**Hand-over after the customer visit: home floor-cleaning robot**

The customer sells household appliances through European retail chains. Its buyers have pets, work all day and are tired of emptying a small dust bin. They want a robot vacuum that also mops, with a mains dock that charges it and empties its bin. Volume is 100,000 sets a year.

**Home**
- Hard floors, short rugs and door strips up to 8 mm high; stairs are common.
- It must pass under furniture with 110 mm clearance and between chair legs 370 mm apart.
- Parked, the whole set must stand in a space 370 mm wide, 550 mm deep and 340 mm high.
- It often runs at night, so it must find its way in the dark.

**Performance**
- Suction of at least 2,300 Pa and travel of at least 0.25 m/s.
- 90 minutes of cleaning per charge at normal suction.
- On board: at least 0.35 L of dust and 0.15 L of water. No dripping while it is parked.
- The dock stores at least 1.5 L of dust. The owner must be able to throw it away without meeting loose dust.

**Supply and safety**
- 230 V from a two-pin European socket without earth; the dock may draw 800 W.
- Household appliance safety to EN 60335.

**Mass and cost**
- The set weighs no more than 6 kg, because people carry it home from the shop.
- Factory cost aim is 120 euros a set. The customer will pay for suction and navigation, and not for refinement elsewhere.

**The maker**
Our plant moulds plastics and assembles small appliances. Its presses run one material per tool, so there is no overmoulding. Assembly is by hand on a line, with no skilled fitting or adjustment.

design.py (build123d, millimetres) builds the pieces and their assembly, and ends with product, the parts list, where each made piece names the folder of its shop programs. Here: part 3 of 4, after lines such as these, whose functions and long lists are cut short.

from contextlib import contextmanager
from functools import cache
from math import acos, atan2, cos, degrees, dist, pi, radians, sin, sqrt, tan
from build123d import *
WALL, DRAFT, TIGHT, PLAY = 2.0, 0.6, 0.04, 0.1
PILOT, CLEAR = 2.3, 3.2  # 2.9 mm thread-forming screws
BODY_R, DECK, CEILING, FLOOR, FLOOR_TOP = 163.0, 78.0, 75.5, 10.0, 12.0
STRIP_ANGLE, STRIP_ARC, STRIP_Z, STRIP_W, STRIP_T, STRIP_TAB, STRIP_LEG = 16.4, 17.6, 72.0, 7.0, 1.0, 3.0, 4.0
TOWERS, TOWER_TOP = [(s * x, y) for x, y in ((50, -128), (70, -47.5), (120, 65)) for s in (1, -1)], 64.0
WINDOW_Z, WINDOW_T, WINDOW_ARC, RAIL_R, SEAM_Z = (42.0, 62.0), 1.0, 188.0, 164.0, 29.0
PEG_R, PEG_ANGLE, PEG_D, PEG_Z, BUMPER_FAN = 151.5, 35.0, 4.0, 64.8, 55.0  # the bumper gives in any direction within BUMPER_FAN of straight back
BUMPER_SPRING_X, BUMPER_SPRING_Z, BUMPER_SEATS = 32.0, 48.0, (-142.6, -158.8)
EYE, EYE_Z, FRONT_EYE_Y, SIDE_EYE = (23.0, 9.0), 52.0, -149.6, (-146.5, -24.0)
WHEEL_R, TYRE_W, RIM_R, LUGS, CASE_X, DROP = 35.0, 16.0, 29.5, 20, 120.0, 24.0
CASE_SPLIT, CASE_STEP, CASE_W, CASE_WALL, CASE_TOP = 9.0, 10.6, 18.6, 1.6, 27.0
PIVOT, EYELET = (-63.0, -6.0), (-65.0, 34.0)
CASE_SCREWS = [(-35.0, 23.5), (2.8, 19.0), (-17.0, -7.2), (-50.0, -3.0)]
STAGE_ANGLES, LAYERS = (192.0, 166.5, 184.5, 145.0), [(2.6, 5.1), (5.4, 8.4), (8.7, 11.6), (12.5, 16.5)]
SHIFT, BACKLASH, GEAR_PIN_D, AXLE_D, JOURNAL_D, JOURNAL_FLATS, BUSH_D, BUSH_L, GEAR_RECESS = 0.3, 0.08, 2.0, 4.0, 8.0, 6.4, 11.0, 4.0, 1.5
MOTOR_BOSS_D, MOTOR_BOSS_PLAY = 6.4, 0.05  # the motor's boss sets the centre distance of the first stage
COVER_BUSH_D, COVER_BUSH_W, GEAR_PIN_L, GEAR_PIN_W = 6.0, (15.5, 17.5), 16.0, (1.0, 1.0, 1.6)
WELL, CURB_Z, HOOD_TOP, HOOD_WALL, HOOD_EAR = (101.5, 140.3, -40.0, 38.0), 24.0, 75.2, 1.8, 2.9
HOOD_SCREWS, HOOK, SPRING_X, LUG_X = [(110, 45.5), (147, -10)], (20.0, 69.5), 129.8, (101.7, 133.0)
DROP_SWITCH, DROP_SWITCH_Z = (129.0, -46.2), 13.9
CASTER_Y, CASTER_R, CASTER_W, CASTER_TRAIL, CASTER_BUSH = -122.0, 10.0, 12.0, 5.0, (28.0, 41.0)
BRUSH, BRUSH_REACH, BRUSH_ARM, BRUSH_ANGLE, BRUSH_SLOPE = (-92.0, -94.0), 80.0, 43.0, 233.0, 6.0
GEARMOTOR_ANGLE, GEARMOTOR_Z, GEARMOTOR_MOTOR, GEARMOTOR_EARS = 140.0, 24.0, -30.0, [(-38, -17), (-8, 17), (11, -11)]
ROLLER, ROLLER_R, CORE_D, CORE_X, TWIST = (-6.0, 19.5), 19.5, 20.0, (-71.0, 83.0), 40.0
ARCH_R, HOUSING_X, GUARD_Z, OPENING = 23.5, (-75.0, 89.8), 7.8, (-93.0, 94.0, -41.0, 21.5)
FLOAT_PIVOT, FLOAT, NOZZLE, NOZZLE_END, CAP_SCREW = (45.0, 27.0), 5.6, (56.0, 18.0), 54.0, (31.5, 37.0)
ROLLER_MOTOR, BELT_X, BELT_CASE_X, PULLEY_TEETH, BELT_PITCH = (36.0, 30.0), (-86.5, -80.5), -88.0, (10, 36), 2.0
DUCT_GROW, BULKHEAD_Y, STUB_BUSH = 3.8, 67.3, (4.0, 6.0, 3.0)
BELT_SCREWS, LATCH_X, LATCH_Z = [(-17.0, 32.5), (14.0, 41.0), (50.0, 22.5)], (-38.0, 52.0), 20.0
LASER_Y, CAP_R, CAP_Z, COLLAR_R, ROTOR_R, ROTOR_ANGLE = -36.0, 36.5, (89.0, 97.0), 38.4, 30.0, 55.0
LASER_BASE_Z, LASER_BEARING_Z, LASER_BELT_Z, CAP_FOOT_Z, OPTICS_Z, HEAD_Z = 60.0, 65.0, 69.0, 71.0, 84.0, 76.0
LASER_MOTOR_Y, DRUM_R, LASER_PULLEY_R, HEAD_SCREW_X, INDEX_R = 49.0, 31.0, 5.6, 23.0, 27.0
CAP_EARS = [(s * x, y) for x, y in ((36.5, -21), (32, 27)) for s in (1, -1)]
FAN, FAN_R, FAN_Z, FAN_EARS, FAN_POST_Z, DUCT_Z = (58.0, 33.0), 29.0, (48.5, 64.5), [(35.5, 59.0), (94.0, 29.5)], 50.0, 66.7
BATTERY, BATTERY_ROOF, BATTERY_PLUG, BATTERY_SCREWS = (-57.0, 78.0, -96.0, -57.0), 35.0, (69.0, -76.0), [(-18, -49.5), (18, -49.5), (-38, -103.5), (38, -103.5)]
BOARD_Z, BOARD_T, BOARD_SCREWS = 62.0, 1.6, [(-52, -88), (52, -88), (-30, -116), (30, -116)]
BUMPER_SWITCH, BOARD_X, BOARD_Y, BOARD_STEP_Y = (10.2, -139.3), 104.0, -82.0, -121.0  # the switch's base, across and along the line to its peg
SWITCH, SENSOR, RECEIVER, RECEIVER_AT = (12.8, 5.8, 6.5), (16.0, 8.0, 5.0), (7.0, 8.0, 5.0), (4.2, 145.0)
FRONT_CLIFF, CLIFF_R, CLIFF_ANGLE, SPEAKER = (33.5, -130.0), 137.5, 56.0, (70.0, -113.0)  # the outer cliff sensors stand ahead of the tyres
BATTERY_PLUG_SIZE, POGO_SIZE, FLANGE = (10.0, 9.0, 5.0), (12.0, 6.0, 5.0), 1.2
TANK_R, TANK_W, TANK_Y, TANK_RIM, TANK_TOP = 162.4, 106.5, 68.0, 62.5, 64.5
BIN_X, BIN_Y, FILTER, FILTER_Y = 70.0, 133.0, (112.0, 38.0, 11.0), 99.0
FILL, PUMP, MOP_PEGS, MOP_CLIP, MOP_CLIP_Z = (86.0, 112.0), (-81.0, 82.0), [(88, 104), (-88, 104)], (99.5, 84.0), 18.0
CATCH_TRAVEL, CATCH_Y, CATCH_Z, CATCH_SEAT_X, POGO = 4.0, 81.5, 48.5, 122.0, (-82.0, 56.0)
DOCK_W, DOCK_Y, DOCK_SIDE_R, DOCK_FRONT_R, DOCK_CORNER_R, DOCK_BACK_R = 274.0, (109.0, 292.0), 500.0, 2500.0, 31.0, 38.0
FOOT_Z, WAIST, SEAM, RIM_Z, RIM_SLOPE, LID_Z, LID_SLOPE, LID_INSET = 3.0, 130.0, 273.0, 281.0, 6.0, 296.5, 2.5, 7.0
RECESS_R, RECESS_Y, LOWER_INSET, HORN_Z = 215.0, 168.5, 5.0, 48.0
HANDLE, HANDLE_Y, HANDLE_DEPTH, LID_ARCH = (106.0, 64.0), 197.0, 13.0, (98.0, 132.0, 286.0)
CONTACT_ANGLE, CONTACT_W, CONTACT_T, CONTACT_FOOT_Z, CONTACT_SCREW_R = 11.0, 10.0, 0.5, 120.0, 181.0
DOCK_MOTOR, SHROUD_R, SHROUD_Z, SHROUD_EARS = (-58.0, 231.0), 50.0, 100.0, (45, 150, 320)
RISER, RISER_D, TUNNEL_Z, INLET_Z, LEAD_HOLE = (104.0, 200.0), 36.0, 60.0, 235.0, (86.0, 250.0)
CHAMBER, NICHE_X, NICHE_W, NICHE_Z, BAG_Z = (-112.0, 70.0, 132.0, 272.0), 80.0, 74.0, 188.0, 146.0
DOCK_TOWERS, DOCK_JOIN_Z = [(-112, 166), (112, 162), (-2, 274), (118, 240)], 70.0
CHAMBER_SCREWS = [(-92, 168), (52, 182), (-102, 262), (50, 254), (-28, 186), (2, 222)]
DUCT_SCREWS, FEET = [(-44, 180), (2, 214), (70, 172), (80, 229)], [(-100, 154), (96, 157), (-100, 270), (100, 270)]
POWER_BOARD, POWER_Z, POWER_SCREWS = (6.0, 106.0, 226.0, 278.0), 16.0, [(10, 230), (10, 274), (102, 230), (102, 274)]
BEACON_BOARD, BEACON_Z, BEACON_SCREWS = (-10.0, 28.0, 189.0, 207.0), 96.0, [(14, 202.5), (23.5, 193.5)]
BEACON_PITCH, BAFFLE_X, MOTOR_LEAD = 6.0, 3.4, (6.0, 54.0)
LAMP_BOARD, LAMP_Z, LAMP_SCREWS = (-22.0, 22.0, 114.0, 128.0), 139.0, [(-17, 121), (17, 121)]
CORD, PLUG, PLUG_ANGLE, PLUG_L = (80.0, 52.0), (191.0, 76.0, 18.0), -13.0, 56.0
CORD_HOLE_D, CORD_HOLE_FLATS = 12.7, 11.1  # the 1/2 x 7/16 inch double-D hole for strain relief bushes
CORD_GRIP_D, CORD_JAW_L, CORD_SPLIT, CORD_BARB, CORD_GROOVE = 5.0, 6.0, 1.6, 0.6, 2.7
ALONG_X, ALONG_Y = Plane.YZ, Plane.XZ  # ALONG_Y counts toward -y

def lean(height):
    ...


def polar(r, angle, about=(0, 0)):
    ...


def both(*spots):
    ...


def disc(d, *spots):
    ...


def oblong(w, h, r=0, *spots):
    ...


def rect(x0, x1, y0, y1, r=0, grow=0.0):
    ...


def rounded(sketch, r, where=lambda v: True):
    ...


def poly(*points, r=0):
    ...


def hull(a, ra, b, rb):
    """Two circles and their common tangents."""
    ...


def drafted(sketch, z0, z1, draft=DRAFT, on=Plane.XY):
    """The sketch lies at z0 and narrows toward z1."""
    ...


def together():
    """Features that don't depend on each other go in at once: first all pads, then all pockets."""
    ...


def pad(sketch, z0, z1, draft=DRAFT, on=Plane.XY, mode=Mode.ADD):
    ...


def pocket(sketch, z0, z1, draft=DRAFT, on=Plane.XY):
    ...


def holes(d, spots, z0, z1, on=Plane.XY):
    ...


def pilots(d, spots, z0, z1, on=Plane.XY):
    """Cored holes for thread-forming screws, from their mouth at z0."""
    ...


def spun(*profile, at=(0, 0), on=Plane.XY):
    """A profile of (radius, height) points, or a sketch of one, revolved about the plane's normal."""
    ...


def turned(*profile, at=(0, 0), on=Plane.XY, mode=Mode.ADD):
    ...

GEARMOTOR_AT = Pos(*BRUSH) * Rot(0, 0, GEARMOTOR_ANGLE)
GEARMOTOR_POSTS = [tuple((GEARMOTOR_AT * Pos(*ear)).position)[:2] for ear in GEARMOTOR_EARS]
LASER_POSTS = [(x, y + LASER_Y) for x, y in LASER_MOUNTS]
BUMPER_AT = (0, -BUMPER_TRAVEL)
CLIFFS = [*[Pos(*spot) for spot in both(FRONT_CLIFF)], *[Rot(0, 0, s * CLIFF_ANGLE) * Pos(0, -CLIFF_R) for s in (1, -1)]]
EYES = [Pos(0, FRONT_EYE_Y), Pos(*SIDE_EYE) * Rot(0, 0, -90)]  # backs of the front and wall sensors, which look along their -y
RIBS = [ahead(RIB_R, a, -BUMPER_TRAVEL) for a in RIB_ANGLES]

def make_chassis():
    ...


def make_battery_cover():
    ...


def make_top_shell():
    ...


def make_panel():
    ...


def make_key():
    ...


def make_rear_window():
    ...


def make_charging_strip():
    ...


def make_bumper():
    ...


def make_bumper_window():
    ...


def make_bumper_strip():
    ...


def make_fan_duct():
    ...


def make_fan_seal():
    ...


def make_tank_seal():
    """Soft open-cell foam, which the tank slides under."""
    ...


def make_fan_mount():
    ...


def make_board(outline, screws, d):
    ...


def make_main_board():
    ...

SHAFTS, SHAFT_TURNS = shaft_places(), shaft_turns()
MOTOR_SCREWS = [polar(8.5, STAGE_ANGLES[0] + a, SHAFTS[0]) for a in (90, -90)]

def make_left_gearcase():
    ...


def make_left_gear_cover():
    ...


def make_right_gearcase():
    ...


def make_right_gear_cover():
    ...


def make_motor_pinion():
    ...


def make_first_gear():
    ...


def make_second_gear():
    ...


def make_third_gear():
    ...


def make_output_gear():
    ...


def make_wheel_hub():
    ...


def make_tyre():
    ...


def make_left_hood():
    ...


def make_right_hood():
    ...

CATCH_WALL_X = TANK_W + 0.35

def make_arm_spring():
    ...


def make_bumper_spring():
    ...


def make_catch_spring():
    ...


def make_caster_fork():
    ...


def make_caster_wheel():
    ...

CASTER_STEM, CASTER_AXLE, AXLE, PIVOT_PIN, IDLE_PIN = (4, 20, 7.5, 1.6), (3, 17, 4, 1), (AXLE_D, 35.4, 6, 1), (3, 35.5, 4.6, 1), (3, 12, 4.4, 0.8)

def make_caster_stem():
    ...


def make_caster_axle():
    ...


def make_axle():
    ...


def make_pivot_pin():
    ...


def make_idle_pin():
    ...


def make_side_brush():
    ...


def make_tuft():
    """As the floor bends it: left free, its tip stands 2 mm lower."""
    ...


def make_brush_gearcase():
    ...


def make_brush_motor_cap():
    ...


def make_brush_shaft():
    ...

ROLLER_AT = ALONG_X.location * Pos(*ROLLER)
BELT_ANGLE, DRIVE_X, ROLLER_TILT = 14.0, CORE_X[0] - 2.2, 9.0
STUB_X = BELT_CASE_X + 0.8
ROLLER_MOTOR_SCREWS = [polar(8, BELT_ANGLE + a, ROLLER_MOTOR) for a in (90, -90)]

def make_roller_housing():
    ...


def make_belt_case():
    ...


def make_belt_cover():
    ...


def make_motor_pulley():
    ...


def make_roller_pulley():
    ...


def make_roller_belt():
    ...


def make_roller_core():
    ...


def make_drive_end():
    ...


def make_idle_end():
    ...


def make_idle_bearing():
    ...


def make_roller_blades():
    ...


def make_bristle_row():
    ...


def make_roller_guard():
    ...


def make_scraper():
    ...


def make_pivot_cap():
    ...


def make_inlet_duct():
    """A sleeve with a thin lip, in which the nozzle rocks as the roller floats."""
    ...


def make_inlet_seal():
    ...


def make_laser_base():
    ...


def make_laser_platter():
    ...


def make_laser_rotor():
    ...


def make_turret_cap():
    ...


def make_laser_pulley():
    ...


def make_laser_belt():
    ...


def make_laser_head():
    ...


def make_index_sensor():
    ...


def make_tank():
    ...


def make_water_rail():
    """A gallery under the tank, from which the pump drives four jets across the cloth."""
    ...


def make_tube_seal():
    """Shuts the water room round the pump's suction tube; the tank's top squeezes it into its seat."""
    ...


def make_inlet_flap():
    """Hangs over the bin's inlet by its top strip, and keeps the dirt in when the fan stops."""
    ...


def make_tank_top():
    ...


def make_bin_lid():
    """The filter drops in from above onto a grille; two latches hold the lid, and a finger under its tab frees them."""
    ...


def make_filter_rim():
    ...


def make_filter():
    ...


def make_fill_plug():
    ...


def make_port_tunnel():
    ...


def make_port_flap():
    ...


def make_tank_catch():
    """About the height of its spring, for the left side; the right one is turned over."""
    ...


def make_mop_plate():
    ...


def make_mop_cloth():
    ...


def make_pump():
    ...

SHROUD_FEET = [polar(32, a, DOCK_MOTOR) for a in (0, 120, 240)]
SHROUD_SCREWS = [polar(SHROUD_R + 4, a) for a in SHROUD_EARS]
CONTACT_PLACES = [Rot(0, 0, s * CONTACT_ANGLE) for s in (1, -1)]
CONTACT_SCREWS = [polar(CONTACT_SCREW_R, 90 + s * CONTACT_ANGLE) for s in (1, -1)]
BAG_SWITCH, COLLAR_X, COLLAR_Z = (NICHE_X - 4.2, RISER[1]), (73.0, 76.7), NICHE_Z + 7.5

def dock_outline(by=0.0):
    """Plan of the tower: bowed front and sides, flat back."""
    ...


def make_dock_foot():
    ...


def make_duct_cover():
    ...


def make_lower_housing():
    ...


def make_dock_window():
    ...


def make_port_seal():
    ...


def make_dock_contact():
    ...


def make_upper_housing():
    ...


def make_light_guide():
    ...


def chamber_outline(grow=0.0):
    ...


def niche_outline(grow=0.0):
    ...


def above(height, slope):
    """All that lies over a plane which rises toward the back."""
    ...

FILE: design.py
def make_bag_chamber():
    deck, floor = SEAM + 0.2, WAIST + WALL
    with BuildPart() as p:
        # Rim round the lid, rising toward the back
        pad(dock_outline(), deck, 302, 1)
        add(above(RIM_Z, RIM_SLOPE), mode=Mode.SUBTRACT)
        fillet(p.faces().sort_by(Axis.Z)[-1].edges(), 1.2)
        pocket(dock_outline(3.4), 302, deck + WALL, 1)
        pad(dock_outline(2.7) - dock_outline(4.2), deck, deck - 2.5, 0)
        # Chamber
        pad(chamber_outline(2.8), deck, floor)
        pad(niche_outline(2.8), deck, NICHE_Z - WALL)
        pocket(chamber_outline(), deck + WALL, floor + WALL)
        pocket(niche_outline(), deck + WALL, NICHE_Z)
        with together():
            pad(oblong(2.6, 8, 0, *[(CHAMBER[1] + 1.6, RISER[1] + s * (NICHE_W / 2 - 3)) for s in (1, -1)]), NICHE_Z, INLET_Z + 20)  # rails for the bag's collar
            pad(oblong(5, 2, 0, *[(COLLAR_X[0] + 1, RISER[1] + s * (NICHE_W / 2 - 6)) for s in (1, -1)]), NICHE_Z, COLLAR_Z)  # and its stops
            holes(RISER_D + 0.14, [(RISER[1], INLET_Z)], NICHE_X - 2, NICHE_X + 4, ALONG_X)
            holes(3, [(BAG_SWITCH[0], BAG_SWITCH[1] + 10)], NICHE_Z - 3, NICHE_Z)  # the switch's wires are threaded and sealed in before their plug is clipped on
            pad(disc(60, DOCK_MOTOR), floor, 123)  # spigot on the motor's seal, under a grille
            pocket(disc(56, DOCK_MOTOR), 123, floor)
            pocket(oblong(4.5, 60, 0, *[(DOCK_MOTOR[0] + 7 * k, DOCK_MOTOR[1]) for k in range(-3, 4)]) & disc(52, DOCK_MOTOR), floor - 1, floor + WALL, 0)
            # Ribs from wall to wall: the bag lies on them, and they keep the floor flat under suction
            pad(disc(67, DOCK_MOTOR), floor + WALL, BAG_Z - 4)
            pad(Sketch() + [rect(x - 0.85, x + 0.85, CHAMBER[2] + 0.4, CHAMBER[3] - 0.4) for x in (-78, -44, -14, 14, 40)], floor + WALL, BAG_Z)
            pad(Sketch() + [rect(CHAMBER[0] + 0.4, CHAMBER[1] - 0.4, y - 0.85, y + 0.85) for y in (160, 193, 238)], floor + WALL, BAG_Z)
            pocket(disc(63.85, DOCK_MOTOR), BAG_Z + 1, floor + WALL)
            holes(CLEAR, CHAMBER_SCREWS, floor, floor + WALL)
    return p.part


def lid_seal_outline(grow):
    return rect(CHAMBER[0], NICHE_X, *CHAMBER[2:], 22 + grow, grow)


def lid_arch():
    """The skirt is drawn up in front, for the fingers."""
    flat, foot, top = LID_ARCH
    outline = rounded(poly((-foot, SEAM), (foot, SEAM), (flat, top), (-flat, top)), 40, lambda v: v.Y == top)
    return drafted(outline, -DOCK_Y[0], -DOCK_Y[0] - 35, 0, ALONG_Y) - drafted(lid_seal_outline(7), SEAM - 1, top + 1, 0)


def make_dock_lid():
    low = SEAM + 0.2 + WALL
    floor = LID_Z + (HANDLE_Y - 118) * tan(radians(LID_SLOPE)) - HANDLE_DEPTH
    with BuildPart() as room:
        pad(dock_outline(LID_INSET + 2.2), low, 310, 1)
        add(above(LID_Z - 2.4, LID_SLOPE), mode=Mode.SUBTRACT)
        pocket(oblong(HANDLE[0] + 4.4, HANDLE[1] + 4.4, 16.2, (0, HANDLE_Y)), 306, floor - 2.2, 3)
        add(drafted(lid_seal_outline(5.2), 306, low + 2) - drafted(lid_seal_outline(3.4), low + 1, 307), mode=Mode.SUBTRACT)  # rib on the seal
        pocket(oblong(1.9, CHAMBER[3] - CHAMBER[2] + 8, 0, *both((HANDLE[0] / 2 + 1.2, sum(CHAMBER[2:]) / 2))), 306, low + 5)  # beams against the suction
    with BuildPart() as p:
        pad(dock_outline(LID_INSET), low, 310, 1)
        add(above(LID_Z, LID_SLOPE), mode=Mode.SUBTRACT)
        pocket(oblong(*HANDLE, 14, (0, HANDLE_Y)), 306, floor, 3)
        fillet(p.faces().sort_by(Axis.Z)[-1].edges(), 1.8)
        add([room.part, lid_arch()], mode=Mode.SUBTRACT)
    return p.part


def make_lid_seal():
    with BuildPart() as p:
        pad(lid_seal_outline(7.5) - lid_seal_outline(1), 0, 3, 0)
    return p.part


def make_motor_filter():
    with BuildPart() as p:
        pad(disc(64), 0, 8, 0)
    return p.part


def make_motor_seal():
    with BuildPart() as p:
        pad(disc(66) - disc(50), 0, 3, 0)
    return p.part


def make_riser():
    with BuildPart() as p:
        pad(disc(RISER_D) - disc(RISER_D - 4), TUNNEL_Z, INLET_Z - 21.2, 0)
    return p.part


def make_riser_seal():
    """Lies in the elbow's socket, which only slips over the riser, so that the dock comes apart at its screws."""
    with BuildPart() as p:
        pad(disc(RISER_D + 0.2) - disc(RISER_D - 4), 0, 3, 0)
    return p.part


def elbow_bores():
    """The upright bore and the level one, which meet at a mitre."""
    r, reach = RISER_D / 2, RISER[0] - NICHE_X + 0.3
    upright = spun((0, 20), (r - 2.3, 20), (r - 1.9, -19), (r + 0.15, -19), (r + 0.25, -26.5), (r + 1, -28), (0, -28))
    level = spun((0, 20), (r - 2.3, 20), (r - 1.85, -reach), (0, -reach), on=ALONG_X)
    return upright.split(Plane((0, 0, 0), z_dir=(1, 0, -1))), level.split(Plane((0, 0, 0), z_dir=(-1, 0, 1)))


def make_duct_elbow():
    r, reach = RISER_D / 2, RISER[0] - NICHE_X + 0.3
    with BuildPart() as p:
        add(spun((0, 22), (r + 0.02, 22), (r + 0.02, -17.2), (r + 1.9, -18.2), (r + 1.9, -28), (0, -28)).split(Plane((0, 0, 0), z_dir=(1, 0, -1))))
        add(spun((0, 22), (r + 0.02, 22), (r + 0.02, -reach), (0, -reach), on=ALONG_X).split(Plane((0, 0, 0), z_dir=(-1, 0, 1))))
        add(list(elbow_bores()), mode=Mode.SUBTRACT)
    return p.part


def pillow(by):
    with BuildPart() as p:
        pad(rect(CHAMBER[0] + 14, CHAMBER[1] - 4, CHAMBER[2] + 14, CHAMBER[3] - 14, 20 - by, -by), BAG_Z + by, 262 - by, 0)  # 2 litres
        fillet(p.edges().filter_by(Plane.XY), 12 - by)
    return p.part


BAG_STUDS = [(RISER[1] + 22, INLET_Z + s * 6) for s in (1, -1)]


def make_bag():
    (x0, x1), y = COLLAR_X, RISER[1]
    with BuildPart() as p:
        add(pillow(0))
        pad(disc(RISER_D, (y, INLET_Z)), CHAMBER[1] - 8, x0 + 1, 0, ALONG_X)
        pad(rect(y - NICHE_W / 2 + 1.1, y + NICHE_W / 2 - 1.1, COLLAR_Z, 268, 3), x0, x1, 0, ALONG_X)  # collar
        pad(rect(x0 - 10, x0 + 1, y - 15, y + 15), 266, 268, 0)  # pull tab
        pocket(poly((x1 - 1.8, COLLAR_Z), (x1, COLLAR_Z), (x1, COLLAR_Z + 6)), -y - 40, -y + 40, 0, ALONG_Y)  # leads in past the seal
        add(pillow(1), mode=Mode.SUBTRACT)
        holes(RISER_D - 4, [(y, INLET_Z)], CHAMBER[1] - 10, x1, ALONG_X)
        holes(3, BAG_STUDS, CHAMBER[1] - 6, CHAMBER[1] - 3, ALONG_X)
    return p.part


def make_bag_flap():
    """Held inside the bag's wall at one side, it springs shut over the hole when the suction stops."""
    wall, y = CHAMBER[1] - 5, RISER[1]
    with BuildPart() as p:
        pad(disc(RISER_D, (y, INLET_Z)) + rect(y, y + RISER_D / 2 + 8.5, INLET_Z - 10, INLET_Z + 10), wall - 1, wall + 1, 0, ALONG_X)
        add(pillow(1), mode=Mode.INTERSECT)
        for stud in BAG_STUDS:  # barbed, and pulled through
            turned((0, -0.5), (1.6, -0.5), (1.6, 1), (2, 1.4), (1.1, 2.6), (0, 2.6), at=stud, on=ALONG_X.offset(wall))
    return p.part


def make_bag_seal():
    with BuildPart() as p:
        pad(disc(RISER_D + 8) - disc(RISER_D - 2), 0, 4, 0)
    return p.part


def shroud_exhaust():
    return drafted(rect(-31.4, 31.4, 20, 60), SHROUD_Z, 30)


def exhaust_hood():
    """Leads the motor's air to the slots in the back wall, and keeps its dust from the power board."""
    return rect(-33, 33, 30, SHROUD_R + 3.5)


def make_motor_shroud():
    r, low = SHROUD_R, POWER_Z
    with BuildPart() as p:
        turned((0, low), (r - 1, low), (r, SHROUD_Z), (0, SHROUD_Z))
        pad(exhaust_hood(), SHROUD_Z, 28)
        turned((0, SHROUD_Z), (r - WALL, SHROUD_Z), (r - 1 - WALL, low + WALL), (15, low + WALL), (14.9, low + 8), (13.1, low + 8), (13, low + WALL), (0, low + WALL), mode=Mode.SUBTRACT)
        pad(Sketch() + [hull(ear, 3.4, (ear[0] * 0.9, ear[1] * 0.9), 2.2) for ear in SHROUD_SCREWS] - disc(2 * r - 2.4), SHROUD_Z, SHROUD_Z - 10)
        pilots(PILOT, SHROUD_SCREWS, SHROUD_Z, SHROUD_Z - 10)
        add(shroud_exhaust(), mode=Mode.SUBTRACT)
        holes(4.2, [MOTOR_LEAD], r - 6, r + 2, ALONG_X)
        holes(CLEAR, [(x - DOCK_MOTOR[0], y - DOCK_MOTOR[1]) for x, y in SHROUD_FEET], low, low + WALL)
    return p.part


def make_shroud_cap():
    r, top = SHROUD_R, 121.0
    with BuildPart() as p:
        turned((22, top), (r - 2, top), (r - 0.3, top - 1.7), (r, SHROUD_Z), (r - WALL, SHROUD_Z), (r - WALL - 0.3, top - WALL), (22, top - WALL))
        pad(Sketch() + [hull(ear, 3.6, (ear[0] * 0.9, ear[1] * 0.9), 4) for ear in SHROUD_SCREWS] + exhaust_hood() - disc(2 * r - 2), SHROUD_Z, SHROUD_Z + WALL, 0)
        holes(CLEAR, SHROUD_SCREWS, SHROUD_Z, SHROUD_Z + WALL)
    return p.part


def make_upper_mount():
    with BuildPart() as p:
        turned((24, 119.3), (47.6, 119.3), (47.8, 107), (44.1, 107), (44.1, 115.7), (24, 115.7))
    return p.part


def make_lower_mount():
    low = POWER_Z + WALL
    with BuildPart() as p:
        turned((6.3, low), (13.1, low), (13.1, low + 9), (8.8, low + 9), (8.8, low + 4), (6.3, low + 4))
    return p.part


def make_power_board():
    return make_board(rect(*POWER_BOARD, 1), POWER_SCREWS, CLEAR)


def make_beacon_board():
    """Parts up; it is fitted turned over about y."""
    x0, x1, y0, y1 = BEACON_BOARD
    return make_board(rect(-x1, -x0, y0, y1, 1), [(-x, y) for x, y in BEACON_SCREWS], CLEAR)


def make_lamp_board():
    return make_board(rect(*LAMP_BOARD, 1), LAMP_SCREWS, 2.7)


# ---------------------------------------------------------------- Bought parts

def make_screw(d, length, head, height, point):
    with BuildPart() as p:
        turned((0, -length), (d / 2 - point[0], -length), (d / 2, point[1] - length), (d / 2, 0), (head / 2, 0), (head / 2, height * 0.55), (head * 0.33, height), (0, height))
        pocket(oblong(head * 0.5, d * 0.2) + oblong(d * 0.2, head * 0.5), height, height * 0.45, 0)
    return p.part


def make_pin(d, length):
    with BuildPart() as p:
        turned((0, 0), (0.4 * d, 0), (d / 2, d / 10), (d / 2, length - d / 10), (0.4 * d, length), (0, length))
    return p.part


def make_ring(bore, outside, length):
    with BuildPart() as p:
        pad(disc(outside) - disc(bore), 0, length, 0)
    return p.part

def make_block(w, h, length):
    with BuildPart() as p:
        pad(oblong(w, h), 0, length, 0)
    return p.part


def make_connector(size, start=0.0):
    """Its contacts are at z = 0, and the flange takes their push."""
    with BuildPart() as p:
        pad(oblong(*size[:2]), 0, size[2], 0)
        pad(oblong(size[0] + 2 * FLANGE, size[1] + 2 * FLANGE), start, start + 1, 0)
    return p.part


def make_motor(d, length, boss, shaft, pitch, screw, encoder=False):
    """A brushed can motor; its face is at z = 0 and its tapped holes lie on x."""
    with BuildPart() as p:
        turned((0, -length), (d / 2 - 0.6, -length), (d / 2, 0.6 - length), (d / 2, -0.6), (d / 2 - 0.6, 0), (boss / 2, 0), (boss / 2, 1.6), (0, 1.6))
        holes(screw, both((pitch / 2, 0)), 0, -4)
        if encoder:
            pad(oblong(22, 16, 3), -length, -length - 1.6, 0)
            pad(oblong(3, 10, 0, (9, 0)), -length - 1.6, -length - 5, 0)
        else:
            pad(oblong(0.8, 2.5, 0, *both((d / 2 - 3, 0))), -length, -length - 1.2, 0)
        holes(shaft + 0.1, [(0, 0)], -length - 2, 2)
    return p.part


def make_rotor(shaft, back, front, magnet=0):
    with BuildPart() as p:
        pad(disc(shaft), -back, front, 0)
        if magnet:
            pad(disc(magnet), -back, 3 - back, 0)
    return p.part


def make_fan_spacer():
    with BuildPart() as p:
        turned((1.5, 0), (2, 0), (2, 3.6), (4, 3.6), (4, 4.1), (1.5, 4.1))
    return p.part


def make_fan_case():
    low, top = FAN_Z
    ears = [(x - FAN[0], y - FAN[1]) for x, y in FAN_EARS]
    with BuildPart() as p:
        pad(disc(2 * FAN_R) + rect(0, 54, 11, FAN_R - 0.5), low, top, 0)
        pad(disc(26), low - 9, low, 0)
        pad(Sketch() + [hull(ear, 4.6, (ear[0] * 0.7, ear[1] * 0.7), 5) for ear in ears], FAN_POST_Z + 1.2, FAN_POST_Z + 2.8, 0)
        pocket(disc(2 * FAN_R - 3) + rect(0, 55, 12.5, FAN_R - 2), low + 1.5, top - 1.5, 0)
        holes(26, [(0, 0)], top - 2, top)
        holes(3.1, [(0, 0)], low - 7, low + 2)
        holes(5.6, ears, low, top)
    return p.part


def impeller(d, eye, low, high, shaft, foot):
    with BuildPart() as p:
        pad(disc(d), low, low + 1, 0)
        vane = poly((eye / 2, 0), (eye / 2, 0.9), polar(d / 2 - 0.5, 32), polar(d / 2 - 0.5, 29))
        pad(Sketch() + [Rot(0, 0, a) * vane for a in range(0, 360, 40)], low + 1, high, 0)
        pad(disc(shaft), foot, low + 4, 0)
    return p.part


def make_fan_impeller():
    return impeller(46, 20, FAN_Z[0] + 1.7, FAN_Z[1] - 2.2, 3, FAN_Z[0] - 6.9)


def make_dock_motor():
    low = POWER_Z + WALL + 3.7
    with BuildPart() as p:
        turned((0, low), (9, low), (9, low + 7), (27, low + 8), (28, 78), (45, 84), (45, 116), (18, 116), (18, 114.5), (43.5, 114.5), (43.5, 96), (4.05, 96), (4.05, low + 3), (0, low + 3))
        pad(oblong(14, 76, 2), low + 12, low + 24, 0)  # brush holders
        holes(8.1, [(0, 0)], low + 3, 90)
        holes(7, [polar(37, a) for a in range(15, 360, 45)], 75, 97)
    return p.part


def make_dock_impeller():
    return impeller(82, 32, 96.2, 113, 8, POWER_Z + WALL + 6.8)


LEVER_ROOT, LEVER_T = 0.5 - SWITCH[0] / 2, 0.2


def make_switch():
    # Its leads or pins are left off
    with BuildPart() as p:
        pad(oblong(*SWITCH[:2]), 0, SWITCH[2], 0)
        pocket(rect(LEVER_ROOT, LEVER_ROOT + LEVER_T, -2, 2), SWITCH[2], SWITCH[2] - 3, 0)
    return p.part


def make_switch_lever(rise=2.4, overhang=0.0):
    x, tip, tall = LEVER_ROOT, SWITCH[0] / 2 + overhang, SWITCH[2]
    with BuildPart() as p:
        inner = [(x + LEVER_T, tall - 3), (x + LEVER_T, tall), (x + 1, tall), (tip, tall + rise)]
        pad(poly((x, tall - 3), *inner, (tip - 0.05, tall + rise + LEVER_T), (x + 0.95, tall + LEVER_T), (x, tall + LEVER_T)), -2, 2, 0, ALONG_Y)
    return p.part


def make_battery():
    with BuildPart() as p:
        pad(oblong(38, 19.8, 9, (sum(BATTERY[2:]) / 2, FLOOR_TOP + 10.9)), BATTERY[0] + 1.2, BATTERY[1] - 1.2, 0, ALONG_X)
    return p.part


def make_cord_bush():
    """Its two jaws are squeezed onto the cord to go in; their barbs spring out behind the wall, and the flats keep it from turning."""
    r, grip, nose = (CORD_HOLE_D - PLAY) / 2, CORD_GRIP_D / 2, -CORD_JAW_L
    with BuildPart() as p:
        turned((grip, nose), (r - 0.4, nose), (r + CORD_BARB, -CORD_GROOVE - 0.5), (r + CORD_BARB, -CORD_GROOVE), (r, -CORD_GROOVE), (r, 0), (3, 0), (grip, -1))
        pad(oblong(CORD_HOLE_FLATS - PLAY, 2 * CORD_HOLE_D), nose, 0, 0, mode=Mode.INTERSECT)
        turned((3, 0), (7.5, 0), (7.5, 2), (4.5, 9), (3, 9))
        pocket(oblong(2 * CORD_HOLE_D, CORD_SPLIT), nose, CORD_JAW_L, 0)
    return p.part


def make_plug():
    """CEE 7/17: pins 4.8 across and 19 apart, pointing to -y; it lies on its edge."""
    with BuildPart() as p:
        pad(disc(36) & oblong(28, 36), 0, 4, 0, ALONG_Y)
        loft([ALONG_Y * oblong(20, 32, 7), ALONG_Y.offset(-22) * oblong(18, 28, 6), ALONG_Y.offset(-38) * oblong(13, 15, 5)])
        for k in range(4):
            pad(disc(12 - k * 0.8), -39.5 - 4 * k, -42 - 4 * k, 0, ALONG_Y)
        pad(disc(8), -36, -PLUG_L, 0, ALONG_Y)
        pad(disc(4.8, (0, 9.5), (0, -9.5)), 4, 23, 0, ALONG_Y)
    return p.part


# ---------------------------------------------------------------- Assembly

FLIP, SIDES = Rot(180, 0, 0), (1, -1)
LASER_AT = Pos(0, LASER_Y)
ROTOR_AT = LASER_AT * Rot(0, 0, ROTOR_ANGLE)
TO_MINUS_X, TO_MINUS_Y, TO_PLUS_Y = Rot(0, -90, 0), Rot(90, 0, 0), Rot(-90, 0, 0)
BUMPER_SWITCHES = [Rot(0, 0, s * PEG_ANGLE) * Pos(s * BUMPER_SWITCH[0], BUMPER_SWITCH[1]) for s in SIDES]


def arm_at(side, spot=(0, 0), w=0.0, turn=0.0):
    """A place in the left (1) or right (-1) wheel module, with z pointing outward."""
    return ALONG_X.location * Pos(spot[0], spot[1] + WHEEL_R, side * (CASE_X + w)) * Rot(0, 0, turn) * (FLIP if side < 0 else Rot(0, 0, 0))


def arm_point(side, spot=(0, 0), w=0.0):
    return [side * (CASE_X + w), spot[0], spot[1] + WHEEL_R]


def down(spots, z):
    return [Pos(x, y, z) for x, y in spots]


def up(spots, z):
    return [Pos(x, y, z) * FLIP for x, y in spots]


if __name__ == "__main__":
    screw, short_screw, long_screw = (make_screw(2.9, length, 5.5, 2.4, (1.15, 2.3)) for length in (9.5, 6.5, 13))
    small_screw = make_screw(2.2, 6.5, 4.2, 1.8, (0.9, 1.75))
    motor_screw, laser_motor_screw = make_screw(2.5, 5, 5, 2.1, (0.3, 0.3)), make_screw(2, 4, 4, 1.6, (0.25, 0.25))
    wheel_motor, wheel_rotor = make_motor(24.4, 30.8, MOTOR_BOSS_D, 2, 17, 2.5, True), make_rotor(2, 35.6, 6.4, 12)
    pinion, first_gear, second_gear, third_gear, output_gear = make_motor_pinion(), make_first_gear(), make_second_gear(), make_third_gear(), make_output_gear()
    gear_pin, axle, pivot_pin, bush = make_pin(GEAR_PIN_D, GEAR_PIN_L), make_axle(), make_pivot_pin(), make_ring(JOURNAL_D, BUSH_D, BUSH_L)
    cover_bush = make_ring(AXLE_D + 0.03, COVER_BUSH_D, COVER_BUSH_W[1] - COVER_BUSH_W[0])  # bore E7
    hub, tyre, arm_spring, bumper_spring, catch_spring = make_wheel_hub(), make_tyre(), make_arm_spring(), make_bumper_spring(), make_catch_spring()
    switch, lever, sensor, tuft, strip, catch = make_switch(), make_switch_lever(), make_block(*SENSOR), make_tuft(), make_charging_strip(), make_tank_catch()
    fan_mount, fan_spacer, pivot_cap, bristles, contact, power_coil = make_fan_mount(), make_fan_spacer(), make_pivot_cap(), make_bristle_row(), make_dock_contact(), make_ring(6, 16, 3)
    foot = spun((0, 0), (6, 0), (5.05, -FOOT_Z), (0, -FOOT_Z))
    board_top = BOARD_Z + BOARD_T
    brush_at = Pos(*BRUSH) * Rot(0, 0, BRUSH_ANGLE)
    roller_motor_at = Pos(HOUSING_X[0], *ROLLER_MOTOR) * ALONG_X.location * Rot(0, 0, BELT_ANGLE + 90) * FLIP
    switches = [*[Pos(s * DROP_SWITCH[0], DROP_SWITCH[1], DROP_SWITCH_Z) * Rot(0, 0, 90 - 90 * s) for s in SIDES], Pos(*BAG_SWITCH, NICHE_Z) * Rot(0, 0, 90)]
    bumper_switches = [place * Pos(0, 0, board_top + SWITCH[1] / 2) * TO_MINUS_Y * Rot(0, 0, 90 + 90 * s) for place, s in zip(BUMPER_SWITCHES, SIDES)]
    bumper_lever, receiver, pump_connector = make_switch_lever(rise=3.7, overhang=6), make_block(*RECEIVER), make_connector(POGO_SIZE)
    assembly = Compound(children=[
        Pos() * make_dock_foot(),  # Dock foot-1
        *[place * foot for place in down(FEET, FOOT_Z)],  # Rubber foot
        Pos() * make_duct_cover(),  # Duct cover-1
        *[place * small_screw for place in up(DUCT_SCREWS, FOOT_Z)],  # Duct screw
        Pos(*DOCK_MOTOR) * make_motor_shroud(),  # Motor shroud-1
        *[place * screw for place in down(SHROUD_FEET, POWER_Z + WALL)],  # Shroud screw
        Pos(*DOCK_MOTOR) * make_lower_mount(),  # Lower mount-1
        Pos(*DOCK_MOTOR) * make_dock_motor(),  # Dock motor-1
        Pos(*DOCK_MOTOR) * make_dock_impeller(),  # Dock impeller-1
        Pos(*DOCK_MOTOR) * make_upper_mount(),  # Upper mount-1
        Pos(*DOCK_MOTOR) * make_shroud_cap(),  # Shroud cap-1
        *[Pos(*DOCK_MOTOR) * place * screw for place in down(SHROUD_SCREWS, SHROUD_Z + WALL)],  # Shroud cap screw
        Pos(*DOCK_MOTOR, 121) * make_motor_seal(),  # Motor seal-1
        Pos(0, 0, POWER_Z) * make_power_board(),  # Power board-1
        *[place * screw for place in down(POWER_SCREWS, POWER_Z + BOARD_T)],  # Power board screw
        Pos() * make_lower_housing(),  # Lower housing-1
        *[place * contact for place in CONTACT_PLACES],  # Dock contact
        *[place * short_screw for place in up(CONTACT_SCREWS, CONTACT_FOOT_Z - CONTACT_T)],  # Contact screw
        Pos(0, 0, BEACON_Z + BOARD_T) * Rot(0, 180, 0) * make_beacon_board(),  # Beacon board-1
        *[place * screw for place in up(BEACON_SCREWS, BEACON_Z)],  # Beacon screw
        *[place * screw for place in up(DOCK_TOWERS, DOCK_JOIN_Z - WALL)],  # Dock screw
        Pos() * make_dock_window(),  # Dock window-1
        Pos() * make_port_seal(),  # Port seal-1
        Pos(CORD[0], DOCK_Y[1] - LOWER_INSET + lean(WAIST - CORD[1]) + 0.1, CORD[1]) * TO_PLUS_Y * make_cord_bush(),  # Cord bush-1
        Pos(*PLUG) * Rot(0, 0, PLUG_ANGLE) * make_plug(),  # Mains plug-1
        Pos() * make_upper_housing(),  # Upper housing-1
        Pos() * make_light_guide(),  # Light guide-1
        Pos(0, 0, LAMP_Z) * make_lamp_board(),  # Lamp board-1
        *[place * small_screw for place in down(LAMP_SCREWS, LAMP_Z + BOARD_T)],  # Lamp screw
        Pos(*RISER) * make_riser(),  # Riser-1
        Pos(*RISER, INLET_Z - 22) * make_riser_seal(),  # Riser seal-1
        Pos(*RISER, INLET_Z) * make_duct_elbow(),  # Duct elbow-1
        Pos() * make_bag_chamber(),  # Bag chamber-1
        *[place * long_screw for place in down(CHAMBER_SCREWS, WAIST + 2 * WALL)],  # Chamber screw
        Pos(*DOCK_MOTOR, WAIST + 2 * WALL) * make_motor_filter(),  # Motor filter-1
        Pos() * make_bag(),  # Dust bag-1
        Pos() * make_bag_flap(),  # Bag flap-1
        Pos(NICHE_X - lean(SEAM - INLET_Z), RISER[1], INLET_Z) * TO_MINUS_X * make_bag_seal(),  # Bag seal-1
        Pos(0, 0, SEAM + 0.2 + WALL) * make_lid_seal(),  # Lid seal-1
        Pos() * make_dock_lid(),  # Dock lid-1
        Pos() * make_chassis(),  # Chassis-1
        *[place * switch for place in switches],  # Microswitch
        *[place * lever for place in switches[:2]],  # Switch lever
        switches[2] * make_switch_lever(rise=1),  # Bag switch lever-1
        *[place * switch for place in bumper_switches],  # Bumper switch
        *[place * bumper_lever for place in bumper_switches],  # Bumper switch lever
        *[place * Pos(0, 0, FLOOR_TOP) * sensor for place in CLIFFS],  # Cliff sensor
        Pos(*SPEAKER, FLOOR_TOP) * make_ring(1, 20, 4),  # Speaker-1
        Pos(0, CASTER_Y) * make_caster_fork(),  # Caster fork-1
        Pos(0, CASTER_Y + CASTER_TRAIL, CASTER_R) * ALONG_X.location * make_caster_wheel(),  # Caster wheel-1
        Pos(CASTER_AXLE[1] / 2, CASTER_Y + CASTER_TRAIL, CASTER_R) * ALONG_X.location * make_caster_axle(),  # Caster axle-1
        Pos(0, CASTER_Y, CASTER_BUSH[1] + 0.2) * make_caster_stem(),  # Caster stem-1
        arm_at(1) * make_left_gearcase(),  # Left gearcase-1
        arm_at(-1) * FLIP * make_right_gearcase(),  # Right gearcase-1
        arm_at(1) * make_left_gear_cover(),  # Left gear cover-1
        arm_at(-1) * FLIP * make_right_gear_cover(),  # Right gear cover-1
        *[arm_at(s, SHAFTS[0], 0, STAGE_ANGLES[0] - 90) * wheel_motor for s in SIDES],  # Wheel motor
        *[arm_at(s, SHAFTS[0]) * wheel_rotor for s in SIDES],  # Wheel motor shaft
        *[arm_at(s, spot, 1.8) * motor_screw for s in SIDES for spot in MOTOR_SCREWS],  # Wheel motor screw
        *[arm_at(s, SHAFTS[0], 0, SHAFT_TURNS[0]) * pinion for s in SIDES],  # Motor pinion
        *[arm_at(s, SHAFTS[1], 0, SHAFT_TURNS[1]) * first_gear for s in SIDES],  # First gear
        *[arm_at(s, SHAFTS[2], 0, SHAFT_TURNS[2]) * second_gear for s in SIDES],  # Second gear
        *[arm_at(s, SHAFTS[3], 0, SHAFT_TURNS[3]) * third_gear for s in SIDES],  # Third gear
        *[arm_at(s) * output_gear for s in SIDES],  # Output gear
        *[arm_at(s, spot, w) * gear_pin for s in SIDES for spot, w in zip(SHAFTS[1:4], GEAR_PIN_W)],  # Gear pin
        *[arm_at(s) * bush for s in SIDES],  # Axle bush
        *[arm_at(s, w=COVER_BUSH_W[0]) * cover_bush for s in SIDES],  # Cover bush
        *[arm_at(s, w=-TYRE_W - 1) * FLIP * axle for s in SIDES],  # Axle
        *[arm_at(s, spot, CASE_SPLIT + 1.6) * small_screw for s in SIDES for spot in CASE_SCREWS],  # Gearcase screw
        *[arm_at(s) * hub for s in SIDES],  # Wheel hub
        *[arm_at(s) * tyre for s in SIDES],  # Tyre
        *[arm_at(s, PIVOT, LUG_X[1] - CASE_X + 2) * pivot_pin for s in SIDES],  # Pivot pin
        Pos() * make_left_hood(),  # Left hood-1
        Pos() * make_right_hood(),  # Right hood-1
        *[place * screw for place in down(both(*HOOD_SCREWS), CURB_Z + HOOD_EAR)],  # Hood screw
        *[Pos(s * SPRING_X, EYELET[0] + 3.2, EYELET[1] + WHEEL_R + 0.5) * TO_PLUS_Y * arm_spring for s in SIDES],  # Arm spring
        GEARMOTOR_AT * make_brush_gearcase(),  # Brush gearmotor-1
        GEARMOTOR_AT * Pos(GEARMOTOR_MOTOR, 0) * make_brush_motor_cap(),  # Brush motor cap-1
        brush_at * make_brush_shaft(),  # Brush shaft-1
        *[place * screw for place in down(GEARMOTOR_POSTS, GEARMOTOR_Z + 2)],  # Gearmotor screw
        brush_at * make_side_brush(),  # Side brush-1
        *[brush_at * Rot(0, 0, a) * tuft for a in (0, 180)],  # Tuft
        Pos(*BRUSH, 6) * FLIP * small_screw,  # Brush screw-1
        Pos() * make_roller_housing(),  # Roller housing-1
        Pos() * make_belt_case(),  # Belt case-1
        Pos() * make_belt_cover(),  # Belt cover-1
        *[Pos(BELT_CASE_X - 1.6, *spot) * TO_MINUS_X * small_screw for spot in BELT_SCREWS],  # Belt cover screw
        roller_motor_at * make_motor(27.7, 32.6, 10, 2.3, 16, 2.5),  # Roller motor-1
        roller_motor_at * make_rotor(2.3, 33.5, 12.6),  # Roller motor shaft-1
        *[Pos(HOUSING_X[0] - WALL, *spot) * TO_MINUS_X * motor_screw for spot in ROLLER_MOTOR_SCREWS],  # Roller motor screw
        ALONG_X.location * Pos(*ROLLER_MOTOR) * make_motor_pulley(),  # Motor pulley-1
        ROLLER_AT * make_roller_pulley(),  # Roller pulley-1
        ROLLER_AT * Pos(0, 0, HOUSING_X[0] - BUSH_L) * bush,  # Roller bush-1
        ROLLER_AT * Pos(0, 0, STUB_X - STUB_BUSH[2]) * make_ring(*STUB_BUSH),  # Stub bush-1
        Pos() * make_roller_belt(),  # Roller belt-1
        ROLLER_AT * make_roller_core(),  # Roller core-1
        ROLLER_AT * make_roller_blades(),  # Roller blades-1
        *[ROLLER_AT * Rot(0, 0, a) * bristles for a in (90, 270)],  # Bristle row
        ROLLER_AT * Pos(0, 0, CORE_X[0] - 2) * make_drive_end(),  # Drive end-1
        ROLLER_AT * Pos(0, 0, CORE_X[1] + 2) * FLIP * make_idle_end(),  # Idle end-1
        ROLLER_AT * Pos(0, 0, CORE_X[1] + 7.1) * make_idle_pin(),  # Idle pin-1
        ROLLER_AT * Pos(0, 0, CORE_X[1] + 2.3) * make_idle_bearing(),  # Idle bearing-1
        Pos() * make_roller_guard(),  # Roller guard-1
        Pos() * make_scraper(),  # Scraper-1
        *[place * pivot_cap for place in down(both(CAP_SCREW), FLOAT_PIVOT[1])],  # Pivot cap
        *[place * small_screw for place in down(both(CAP_SCREW), FLOAT_PIVOT[1] + 2)],  # Pivot cap screw
        Pos() * make_inlet_duct(),  # Inlet duct-1
        Pos(0, BULKHEAD_Y, FLOAT_PIVOT[1]) * Rot(DRAFT, 0, 0) * TO_PLUS_Y * make_inlet_seal(),  # Inlet seal-1
        Pos(*FAN) * make_fan_case(),  # Fan-1
        Pos(*FAN) * make_fan_impeller(),  # Fan impeller-1
        *[place * fan_mount for place in down(FAN_EARS, FAN_POST_Z)],  # Fan mount
        *[place * fan_spacer for place in down(FAN_EARS, FAN_POST_Z)],  # Fan spacer
        *[place * long_screw for place in down(FAN_EARS, FAN_POST_Z + 4.1)],  # Fan screw
        Pos() * make_fan_duct(),  # Fan duct-1
        Pos(*FAN, DUCT_Z - 3) * make_fan_seal(),  # Fan seal-1
        Pos(0, FILTER_Y, DUCT_Z - 3) * make_tank_seal(),  # Tank seal-1
        Pos(0, 0, BOARD_Z) * make_main_board(),  # Main board-1
        *[place * screw for place in down(BOARD_SCREWS, board_top)],  # Board screw
        Pos() * make_battery(),  # Battery-1
        Pos(*BATTERY_PLUG, BATTERY_ROOF - 2.2) * make_connector(BATTERY_PLUG_SIZE, 0.2),  # Battery connector-1
        Pos() * make_battery_cover(),  # Battery cover-1
        *[place * small_screw for place in up(BATTERY_SCREWS, FLOOR)],  # Battery screw
        LASER_AT * make_laser_base(),  # Laser base-1
        LASER_AT * Pos(0, 0, LASER_BEARING_Z) * make_ring(20, 23.8, 7),  # Laser bearing inner-1
        LASER_AT * Pos(0, 0, LASER_BEARING_Z) * make_ring(24, 32, 7),  # Laser bearing outer-1
        *[LASER_AT * Pos(0, 0, z) * power_coil for z in (68.5, LASER_BEARING_Z + 7.6)],  # Power coil
        LASER_AT * Pos(INDEX_R, 0, LASER_BASE_Z + WALL) * make_index_sensor(),  # Index sensor-1
        LASER_AT * Pos(0, LASER_MOTOR_Y, LASER_BASE_Z) * make_motor(24.4, 11, 6.2, 2, 17, 2),  # Laser motor-1
        LASER_AT * Pos(0, LASER_MOTOR_Y, LASER_BASE_Z) * make_rotor(2, 11, 11),  # Laser motor shaft-1
        *[LASER_AT * place * laser_motor_screw for place in down(both((8.5, LASER_MOTOR_Y)), LASER_BASE_Z + WALL)],  # Laser motor screw
        LASER_AT * Pos(0, LASER_MOTOR_Y, LASER_BELT_Z) * make_laser_pulley(),  # Laser pulley-1
        LASER_AT * make_laser_belt(),  # Laser belt-1
        ROTOR_AT * make_laser_platter(),  # Laser platter-1
        ROTOR_AT * make_laser_head(),  # Laser head-1
        *[ROTOR_AT * place * small_screw for place in down(both((HEAD_SCREW_X, 0)), HEAD_Z + 1.2)],  # Head screw
        ROTOR_AT * make_laser_rotor(),  # Laser rotor-1
        LASER_AT * make_turret_cap(),  # Turret cap-1
        *[LASER_AT * place * small_screw for place in down(CAP_EARS, CAP_FOOT_Z + 1.8)],  # Cap screw
        *[place * screw for place in down(LASER_POSTS, LASER_BASE_Z + WALL)],  # Laser screw
        Pos() * make_top_shell(),  # Top shell-1
        *[place * screw for place in up(TOWERS, TOWER_TOP - WALL)],  # Shell screw
        Pos() * make_panel(),  # Panel-1
        Pos() * make_key(),  # Key-1
        Pos() * make_rear_window(),  # Rear window-1
        *[Pos(*spot, CEILING - RECEIVER[1] / 2) * TO_PLUS_Y * receiver for spot in both(RECEIVER_AT)],  # Docking receiver
        *[Pos(0, 0, STRIP_Z) * Rot(0, 90 - 90 * s, 0) * strip for s in SIDES],  # Charging strip
        Pos() * make_bumper(),  # Bumper-1
        Pos(*BUMPER_AT) * make_bumper_window(),  # Bumper window-1
        Pos() * make_bumper_strip(),  # Bumper strip-1
        *[place * small_screw for place in up(RIBS, SEAM_Z - WALL)],  # Bumper screw
        *[Pos(s * BUMPER_SPRING_X, BUMPER_SEATS[0], BUMPER_SPRING_Z) * TO_MINUS_Y * bumper_spring for s in SIDES],  # Bumper spring
        *[place * Pos(0, 0, EYE_Z) * TO_MINUS_Y * sensor for place in EYES],  # Wall sensor
        Pos() * make_tank(),  # Tank-1
        Pos() * make_tank_top(),  # Tank top-1
        Pos() * make_bin_lid(),  # Bin lid-1
        Pos(0, FILTER_Y, TANK_TOP - FILTER[2]) * make_filter(),  # Filter-1
        Pos(0, FILTER_Y, TANK_TOP - FILTER[2]) * make_filter_rim(),  # Filter rim-1
        Pos() * make_inlet_flap(),  # Inlet flap-1
        Pos() * make_tube_seal(),  # Tube seal-1
        Pos() * make_water_rail(),  # Water rail-1
        Pos(*FILL, TANK_RIM) * make_fill_plug(),  # Fill plug-1
        Pos() * make_port_tunnel(),  # Port tunnel-1
        Pos() * make_port_flap(),  # Port flap-1
        *[Pos(0, 0, CATCH_Z) * Rot(0, 90 - 90 * s, 0) * catch for s in SIDES],  # Tank catch
        *[Pos(s * CATCH_WALL_X, CATCH_Y, CATCH_Z) * Rot(0, 90 * s, 0) * catch_spring for s in SIDES],  # Catch spring
        Pos(PUMP[0], PUMP[1], FLOOR_TOP) * make_pump(),  # Pump-1
        *[Pos(POGO[0], y, POGO[1]) * way * pump_connector for y, way in ((TANK_Y, TO_MINUS_Y), (TANK_Y + 0.1, TO_PLUS_Y))],  # Pump connector
        Pos() * make_mop_plate(),  # Mop plate-1
        Pos() * make_mop_cloth(),  # Mop cloth-1
    ])

    def made(name, material, finish, **more):
        return {name: {"folder": name.lower().replace(" ", "_"), "material": material, "finish": finish, **more}}

    def bought(name, what, material=None, finish=None, grams=None, **more):
        told = {"material": material, "finish": finish, "grams": grams}
        return {name: {"bought": what, **{k: v for k, v in told.items() if v}, **more}}

    def n(name, *numbers):
        return [f"{name}-{k}" for k in numbers or (1,)]

    def each(name, count):
        return n(name, *range(1, count + 1))

    def tapped(d, pitch, spacing):
        return [{"male": False, "d": d, "pitch": pitch, "from": [x, 0, 0], "to": [x, 0, -4]} for x in (spacing / 2, -spacing / 2)]

    def put(copies, way=None, travel=60, **more):
        return {"put": n(copies) if isinstance(copies, str) and not copies.startswith("@") else [copies] if isinstance(copies, str) else copies,
                **({"from": list(way), "travel": travel} if way else {}), **more}

    def hinge(name, on, moves, at, axis, **more):
        return {"name": name, "type": "hinge", "on": on, "moves": moves, "at": list(at), "axis": list(axis), **more}

    def slide(name, on, moves, at, axis, reach, **more):
        return {"name": name, "type": "slide", "on": on, "moves": moves, "at": list(at), "axis": list(axis), "range": [0, reach], **more}

    X, Y, Z, NX, NY, NZ = (1, 0, 0), (0, 1, 0), (0, 0, 1), (-1, 0, 0), (0, -1, 0), (0, 0, -1)
    GREY, BLACK, GLOSS, MATT, TEAL, WHITE = "#63676b plastic", "#1c1d1f plastic", "#101113 plastic", "#2c2f31 plastic", "#0a7f9c plastic", "#e8e6df plastic"
    POM, HANDS = "acetal (POM)", (("left", "Left", 1, 1), ("right", "Right", -1, 2))
    WHEEL_MOTOR, ROLLER_DRIVE, LASER_DRIVE = "DC motor 370 12 V 4 W with Hall encoder and knurled shaft", "DC motor 365 14.4 V 9 W with knurled shaft", "DC motor 300 5 V 0.4 W with knurled shaft"
    BRUSH_DRIVE, BLOWER = "geared DC motor 12 V 1.5 W 30:1", "brushless DC motor with blower fan 14.4 V 30 W 26000 rpm 2600 Pa"
    SUCTION, FILTER_PACK = "universal vacuum motor 230 V 750 W with thermal cut-out", "pleated HEPA filter 112 x 38 x 11 with foam rim"
    MICRO, BOARD_MICRO = "lever microswitch 30 V 0.1 A with side leads", "long-lever microswitch 30 V 0.1 A with right-angle pins at 5.08 mm, one left-hand and one right-hand"

    pieces = {}

    for entry in [
        *[made(name, "ABS", BLACK) for name in ("Chassis", "Battery cover", "Left hood", "Right hood", "Roller housing", "Belt case", "Roller guard", "Roller core", "Fan duct",
                                                "Laser base", "Laser platter", "Mop plate", "Pivot cap", "Drive end", "Idle end")],
        *[made(name, "ABS", "#3a393b plastic") for name in ("Left gearcase", "Right gearcase", "Left gear cover", "Right gear cover", "Wheel hub")],
        *[made(name, "ABS", GREY) for name in ("Top shell", "Bumper", "Bumper strip")], made("Turret cap", "ABS", MATT),
        *[made(name, "PC", GLOSS) for name in ("Panel", "Rear window", "Dock window")], made("Key", "ABS", GLOSS), made("Bumper window", "PC", GLOSS, flexible=True),
        *[made(name, "ABS", TEAL) for name in ("Tank", "Tank top", "Bin lid", "Port tunnel", "Water rail", "Laser rotor")],
        *[made(name, POM, WHITE) for name in ("Motor pinion", "Second gear", "Output gear", "Motor pulley", "Roller pulley", "Idle bearing", "Laser pulley", "Tank catch", "Caster wheel")],
        made("Belt cover", "ABS", BLACK), made("First gear", "PA6", WHITE), made("Third gear", "PA6", WHITE), made("Caster fork", "PA6", BLACK),
        made("Tyre", "TPE", "black rubber"), made("Side brush", "TPU", "black rubber"), made("Port seal", "TPE", "black rubber"),
        made("Roller blades", "silicone", "#0a7f9c rubber"), made("Port flap", "silicone", "#08566b rubber"), made("Fill plug", "silicone", "#0a7f9c rubber"),
        made("Tube seal", "silicone", "#0a7f9c rubber"),
        *[made(name, "rubber EPDM", "black rubber") for name in ("Inlet duct", "Inlet flap", "Fan mount", "Scraper", "Upper mount", "Lower mount")],
        *[made(name, "foam", "dark grey foam") for name in ("Fan seal", "Tank seal", "Inlet seal", "Bag seal", "Motor seal", "Lid seal", "Riser seal", "Motor filter")],
        made("Mop cloth", "fabric", "#8fb7c4 fabric"), made("Charging strip", "brass C260", "nickel"), made("Dock contact", "phosphor bronze", "nickel", flexible=True),
        *[made(name, "cold-heading steel C10C", "zinc steel") for name in ("Caster stem", "Caster axle", "Axle", "Pivot pin", "Idle pin")],
        *[made(name, "stainless steel 304", "stainless steel") for name in ("Arm spring", "Bumper spring", "Catch spring")],
        *[made(name, "FR4", "green") for name in ("Main board", "Power board", "Beacon board", "Lamp board")],
        made("Dock foot", "ABS V0", BLACK), made("Lower housing", "ABS V0", GLOSS), made("Upper housing", "ABS", MATT), made("Bag chamber", "ABS", GLOSS), made("Dock lid", "ABS", MATT),
        made("Duct cover", "SAN", "clear"), made("Light guide", "PC", "#8a8d90 plastic"), made("Riser", "ABS", BLACK), made("Duct elbow", "ABS", BLACK),
        made("Motor shroud", "ABS V0", BLACK), made("Shroud cap", "ABS V0", BLACK),
        *[bought(name + " screw", "TAPPING 2.9x9.5") for name in ("Shroud", "Shroud cap", "Power board", "Beacon", "Dock", "Hood", "Gearmotor", "Board", "Laser", "Shell")],
        *[bought(name + " screw", "TAPPING 2.2x6.5") for name in ("Duct", "Lamp", "Gearcase", "Brush", "Belt cover", "Pivot cap", "Battery", "Head", "Cap", "Bumper")],
        bought("Contact screw", "TAPPING 2.9x6.5"), bought("Fan screw", "TAPPING 2.9x13"), bought("Chamber screw", "TAPPING 2.9x13"),
        bought("Fan spacer", "flanged grommet spacer 3 x 4 x 3.6", "steel", "zinc steel", 0.3),
        bought("Wheel motor screw", "ISO7045 M2.5x5"), bought("Roller motor screw", "ISO7045 M2.5x5"), bought("Laser motor screw", "ISO7045 M2x4"),  # all with thread locker
        bought("Gear pin", "ISO2338 2x16"), bought("Rubber foot", "FOOT 12x3"), bought("Laser bearing inner", "BEARING 6804"), bought("Laser bearing outer", "BEARING 6804"),
        *[bought(name, "sintered bush 8x11x4", "sintered bronze", "bronze", 1.2) for name in ("Axle bush", "Roller bush")], bought("Cover bush", "sintered bush 4x6x2", "sintered bronze", "bronze", 0.2),
        bought("Stub bush", "sintered bush 4x6x3", "sintered bronze", "bronze", 0.3),
        bought("Wheel motor", WHEEL_MOTOR, "steel", "zinc steel", 48, threads=tapped(2.5, 0.45, 17)), bought("Wheel motor shaft", WHEEL_MOTOR, "steel", "steel", 4),
        bought("Roller motor", ROLLER_DRIVE, "steel", "zinc steel", 58, threads=tapped(2.5, 0.45, 16)), bought("Roller motor shaft", ROLLER_DRIVE, "steel", "steel", 2),
        bought("Laser motor", LASER_DRIVE, "steel", "zinc steel", 20, threads=tapped(2, 0.4, 17)), bought("Laser motor shaft", LASER_DRIVE, "steel", "steel", 0.5),
        bought("Brush gearmotor", BRUSH_DRIVE, "ABS", MATT, 56), bought("Brush motor cap", BRUSH_DRIVE, "PA6", WHITE, 4), bought("Brush shaft", BRUSH_DRIVE, POM, WHITE, 2),
        bought("Fan", BLOWER, "PBT-GF30", WHITE, 105), bought("Fan impeller", BLOWER, "PBT-GF30", BLACK, 20),
        bought("Dock motor", SUCTION, "steel", "zinc steel", 860), bought("Dock impeller", SUCTION, "aluminium", "aluminium", 40),
        bought("Microswitch", MICRO, "PBT-GF30", BLACK, 0.7), *[bought(name, MICRO, "stainless spring steel 301", "steel", 0.1, flexible=True) for name in ("Switch lever", "Bag switch lever")],
        bought("Bumper switch", BOARD_MICRO, "PBT-GF30", BLACK, 0.7), bought("Bumper switch lever", BOARD_MICRO, "stainless spring steel 301", "steel", 0.1, flexible=True),
        *[bought(name, what, "PC", GLOSS, 2) for name, what in (("Cliff sensor", "infrared reflex sensor 3.3 V"), ("Wall sensor", "infrared reflex sensor 3.3 V"), ("Docking receiver", "infrared receiver 38 kHz 3.3 V"))],
        bought("Speaker", "speaker 20 mm 8 ohm 1 W", "steel", "black", 4), bought("Pump", "diaphragm water pump 5 V 1 W", "PA6", WHITE, 18),
        bought("Pump connector", "spring-pin connector half, 2 poles 1 A", "PBT-GF30", BLACK, 1),
        bought("Battery", "lithium-ion battery pack 4S1P 18650 14.4 V 3200 mAh with protection board, thermistor and contact pads", "PVC", "#1f6fd0 plastic", 210),
        bought("Battery connector", "sprung battery connector, 3 poles 7 A", "PBT-GF30", BLACK, 1.5),
        bought("Laser head", "laser triangulation sensor head class 1, 5 V 1 W", "PC", BLACK, 30), bought("Power coil", "wireless power coil 5 V with infrared data link", "copper", "copper", 3),
        bought("Index sensor", "slotted photo-interrupter 3.3 V", "PC", BLACK, 0.3),
        bought("Roller belt", "toothed belt GT2 134 x 6", "rubber", "black rubber", 1.2), bought("Laser belt", "square rubber belt 1.2 x 70", "rubber", "black rubber", 0.4),
        bought("Tuft", "nylon bristle tuft", "PA6", "#2a2628 plastic", 0.4), bought("Bristle row", "nylon bristle strip", "PA6", BLACK, 3),
        bought("Filter", FILTER_PACK, "PET", WHITE, 12), bought("Filter rim", FILTER_PACK, "foam", "dark grey foam", 0.3),
        *[bought(name, "non-woven dust bag 2 L with stiff collar and self-closing rubber flap", *more) for name, *more in (("Dust bag", "PP", "white fabric", 30), ("Bag flap", "rubber", "black rubber", 1))],
        bought("Cord bush", "strain relief bush for 5.8 mm cord, double-D hole 12.7 x 11.1, wall 2.4", "PA6", BLACK, 2), bought("Mains plug", "mains plug CEE 7/17 250 V 10 A", "PVC", BLACK, 35),
    ]:
        pieces.update(entry)
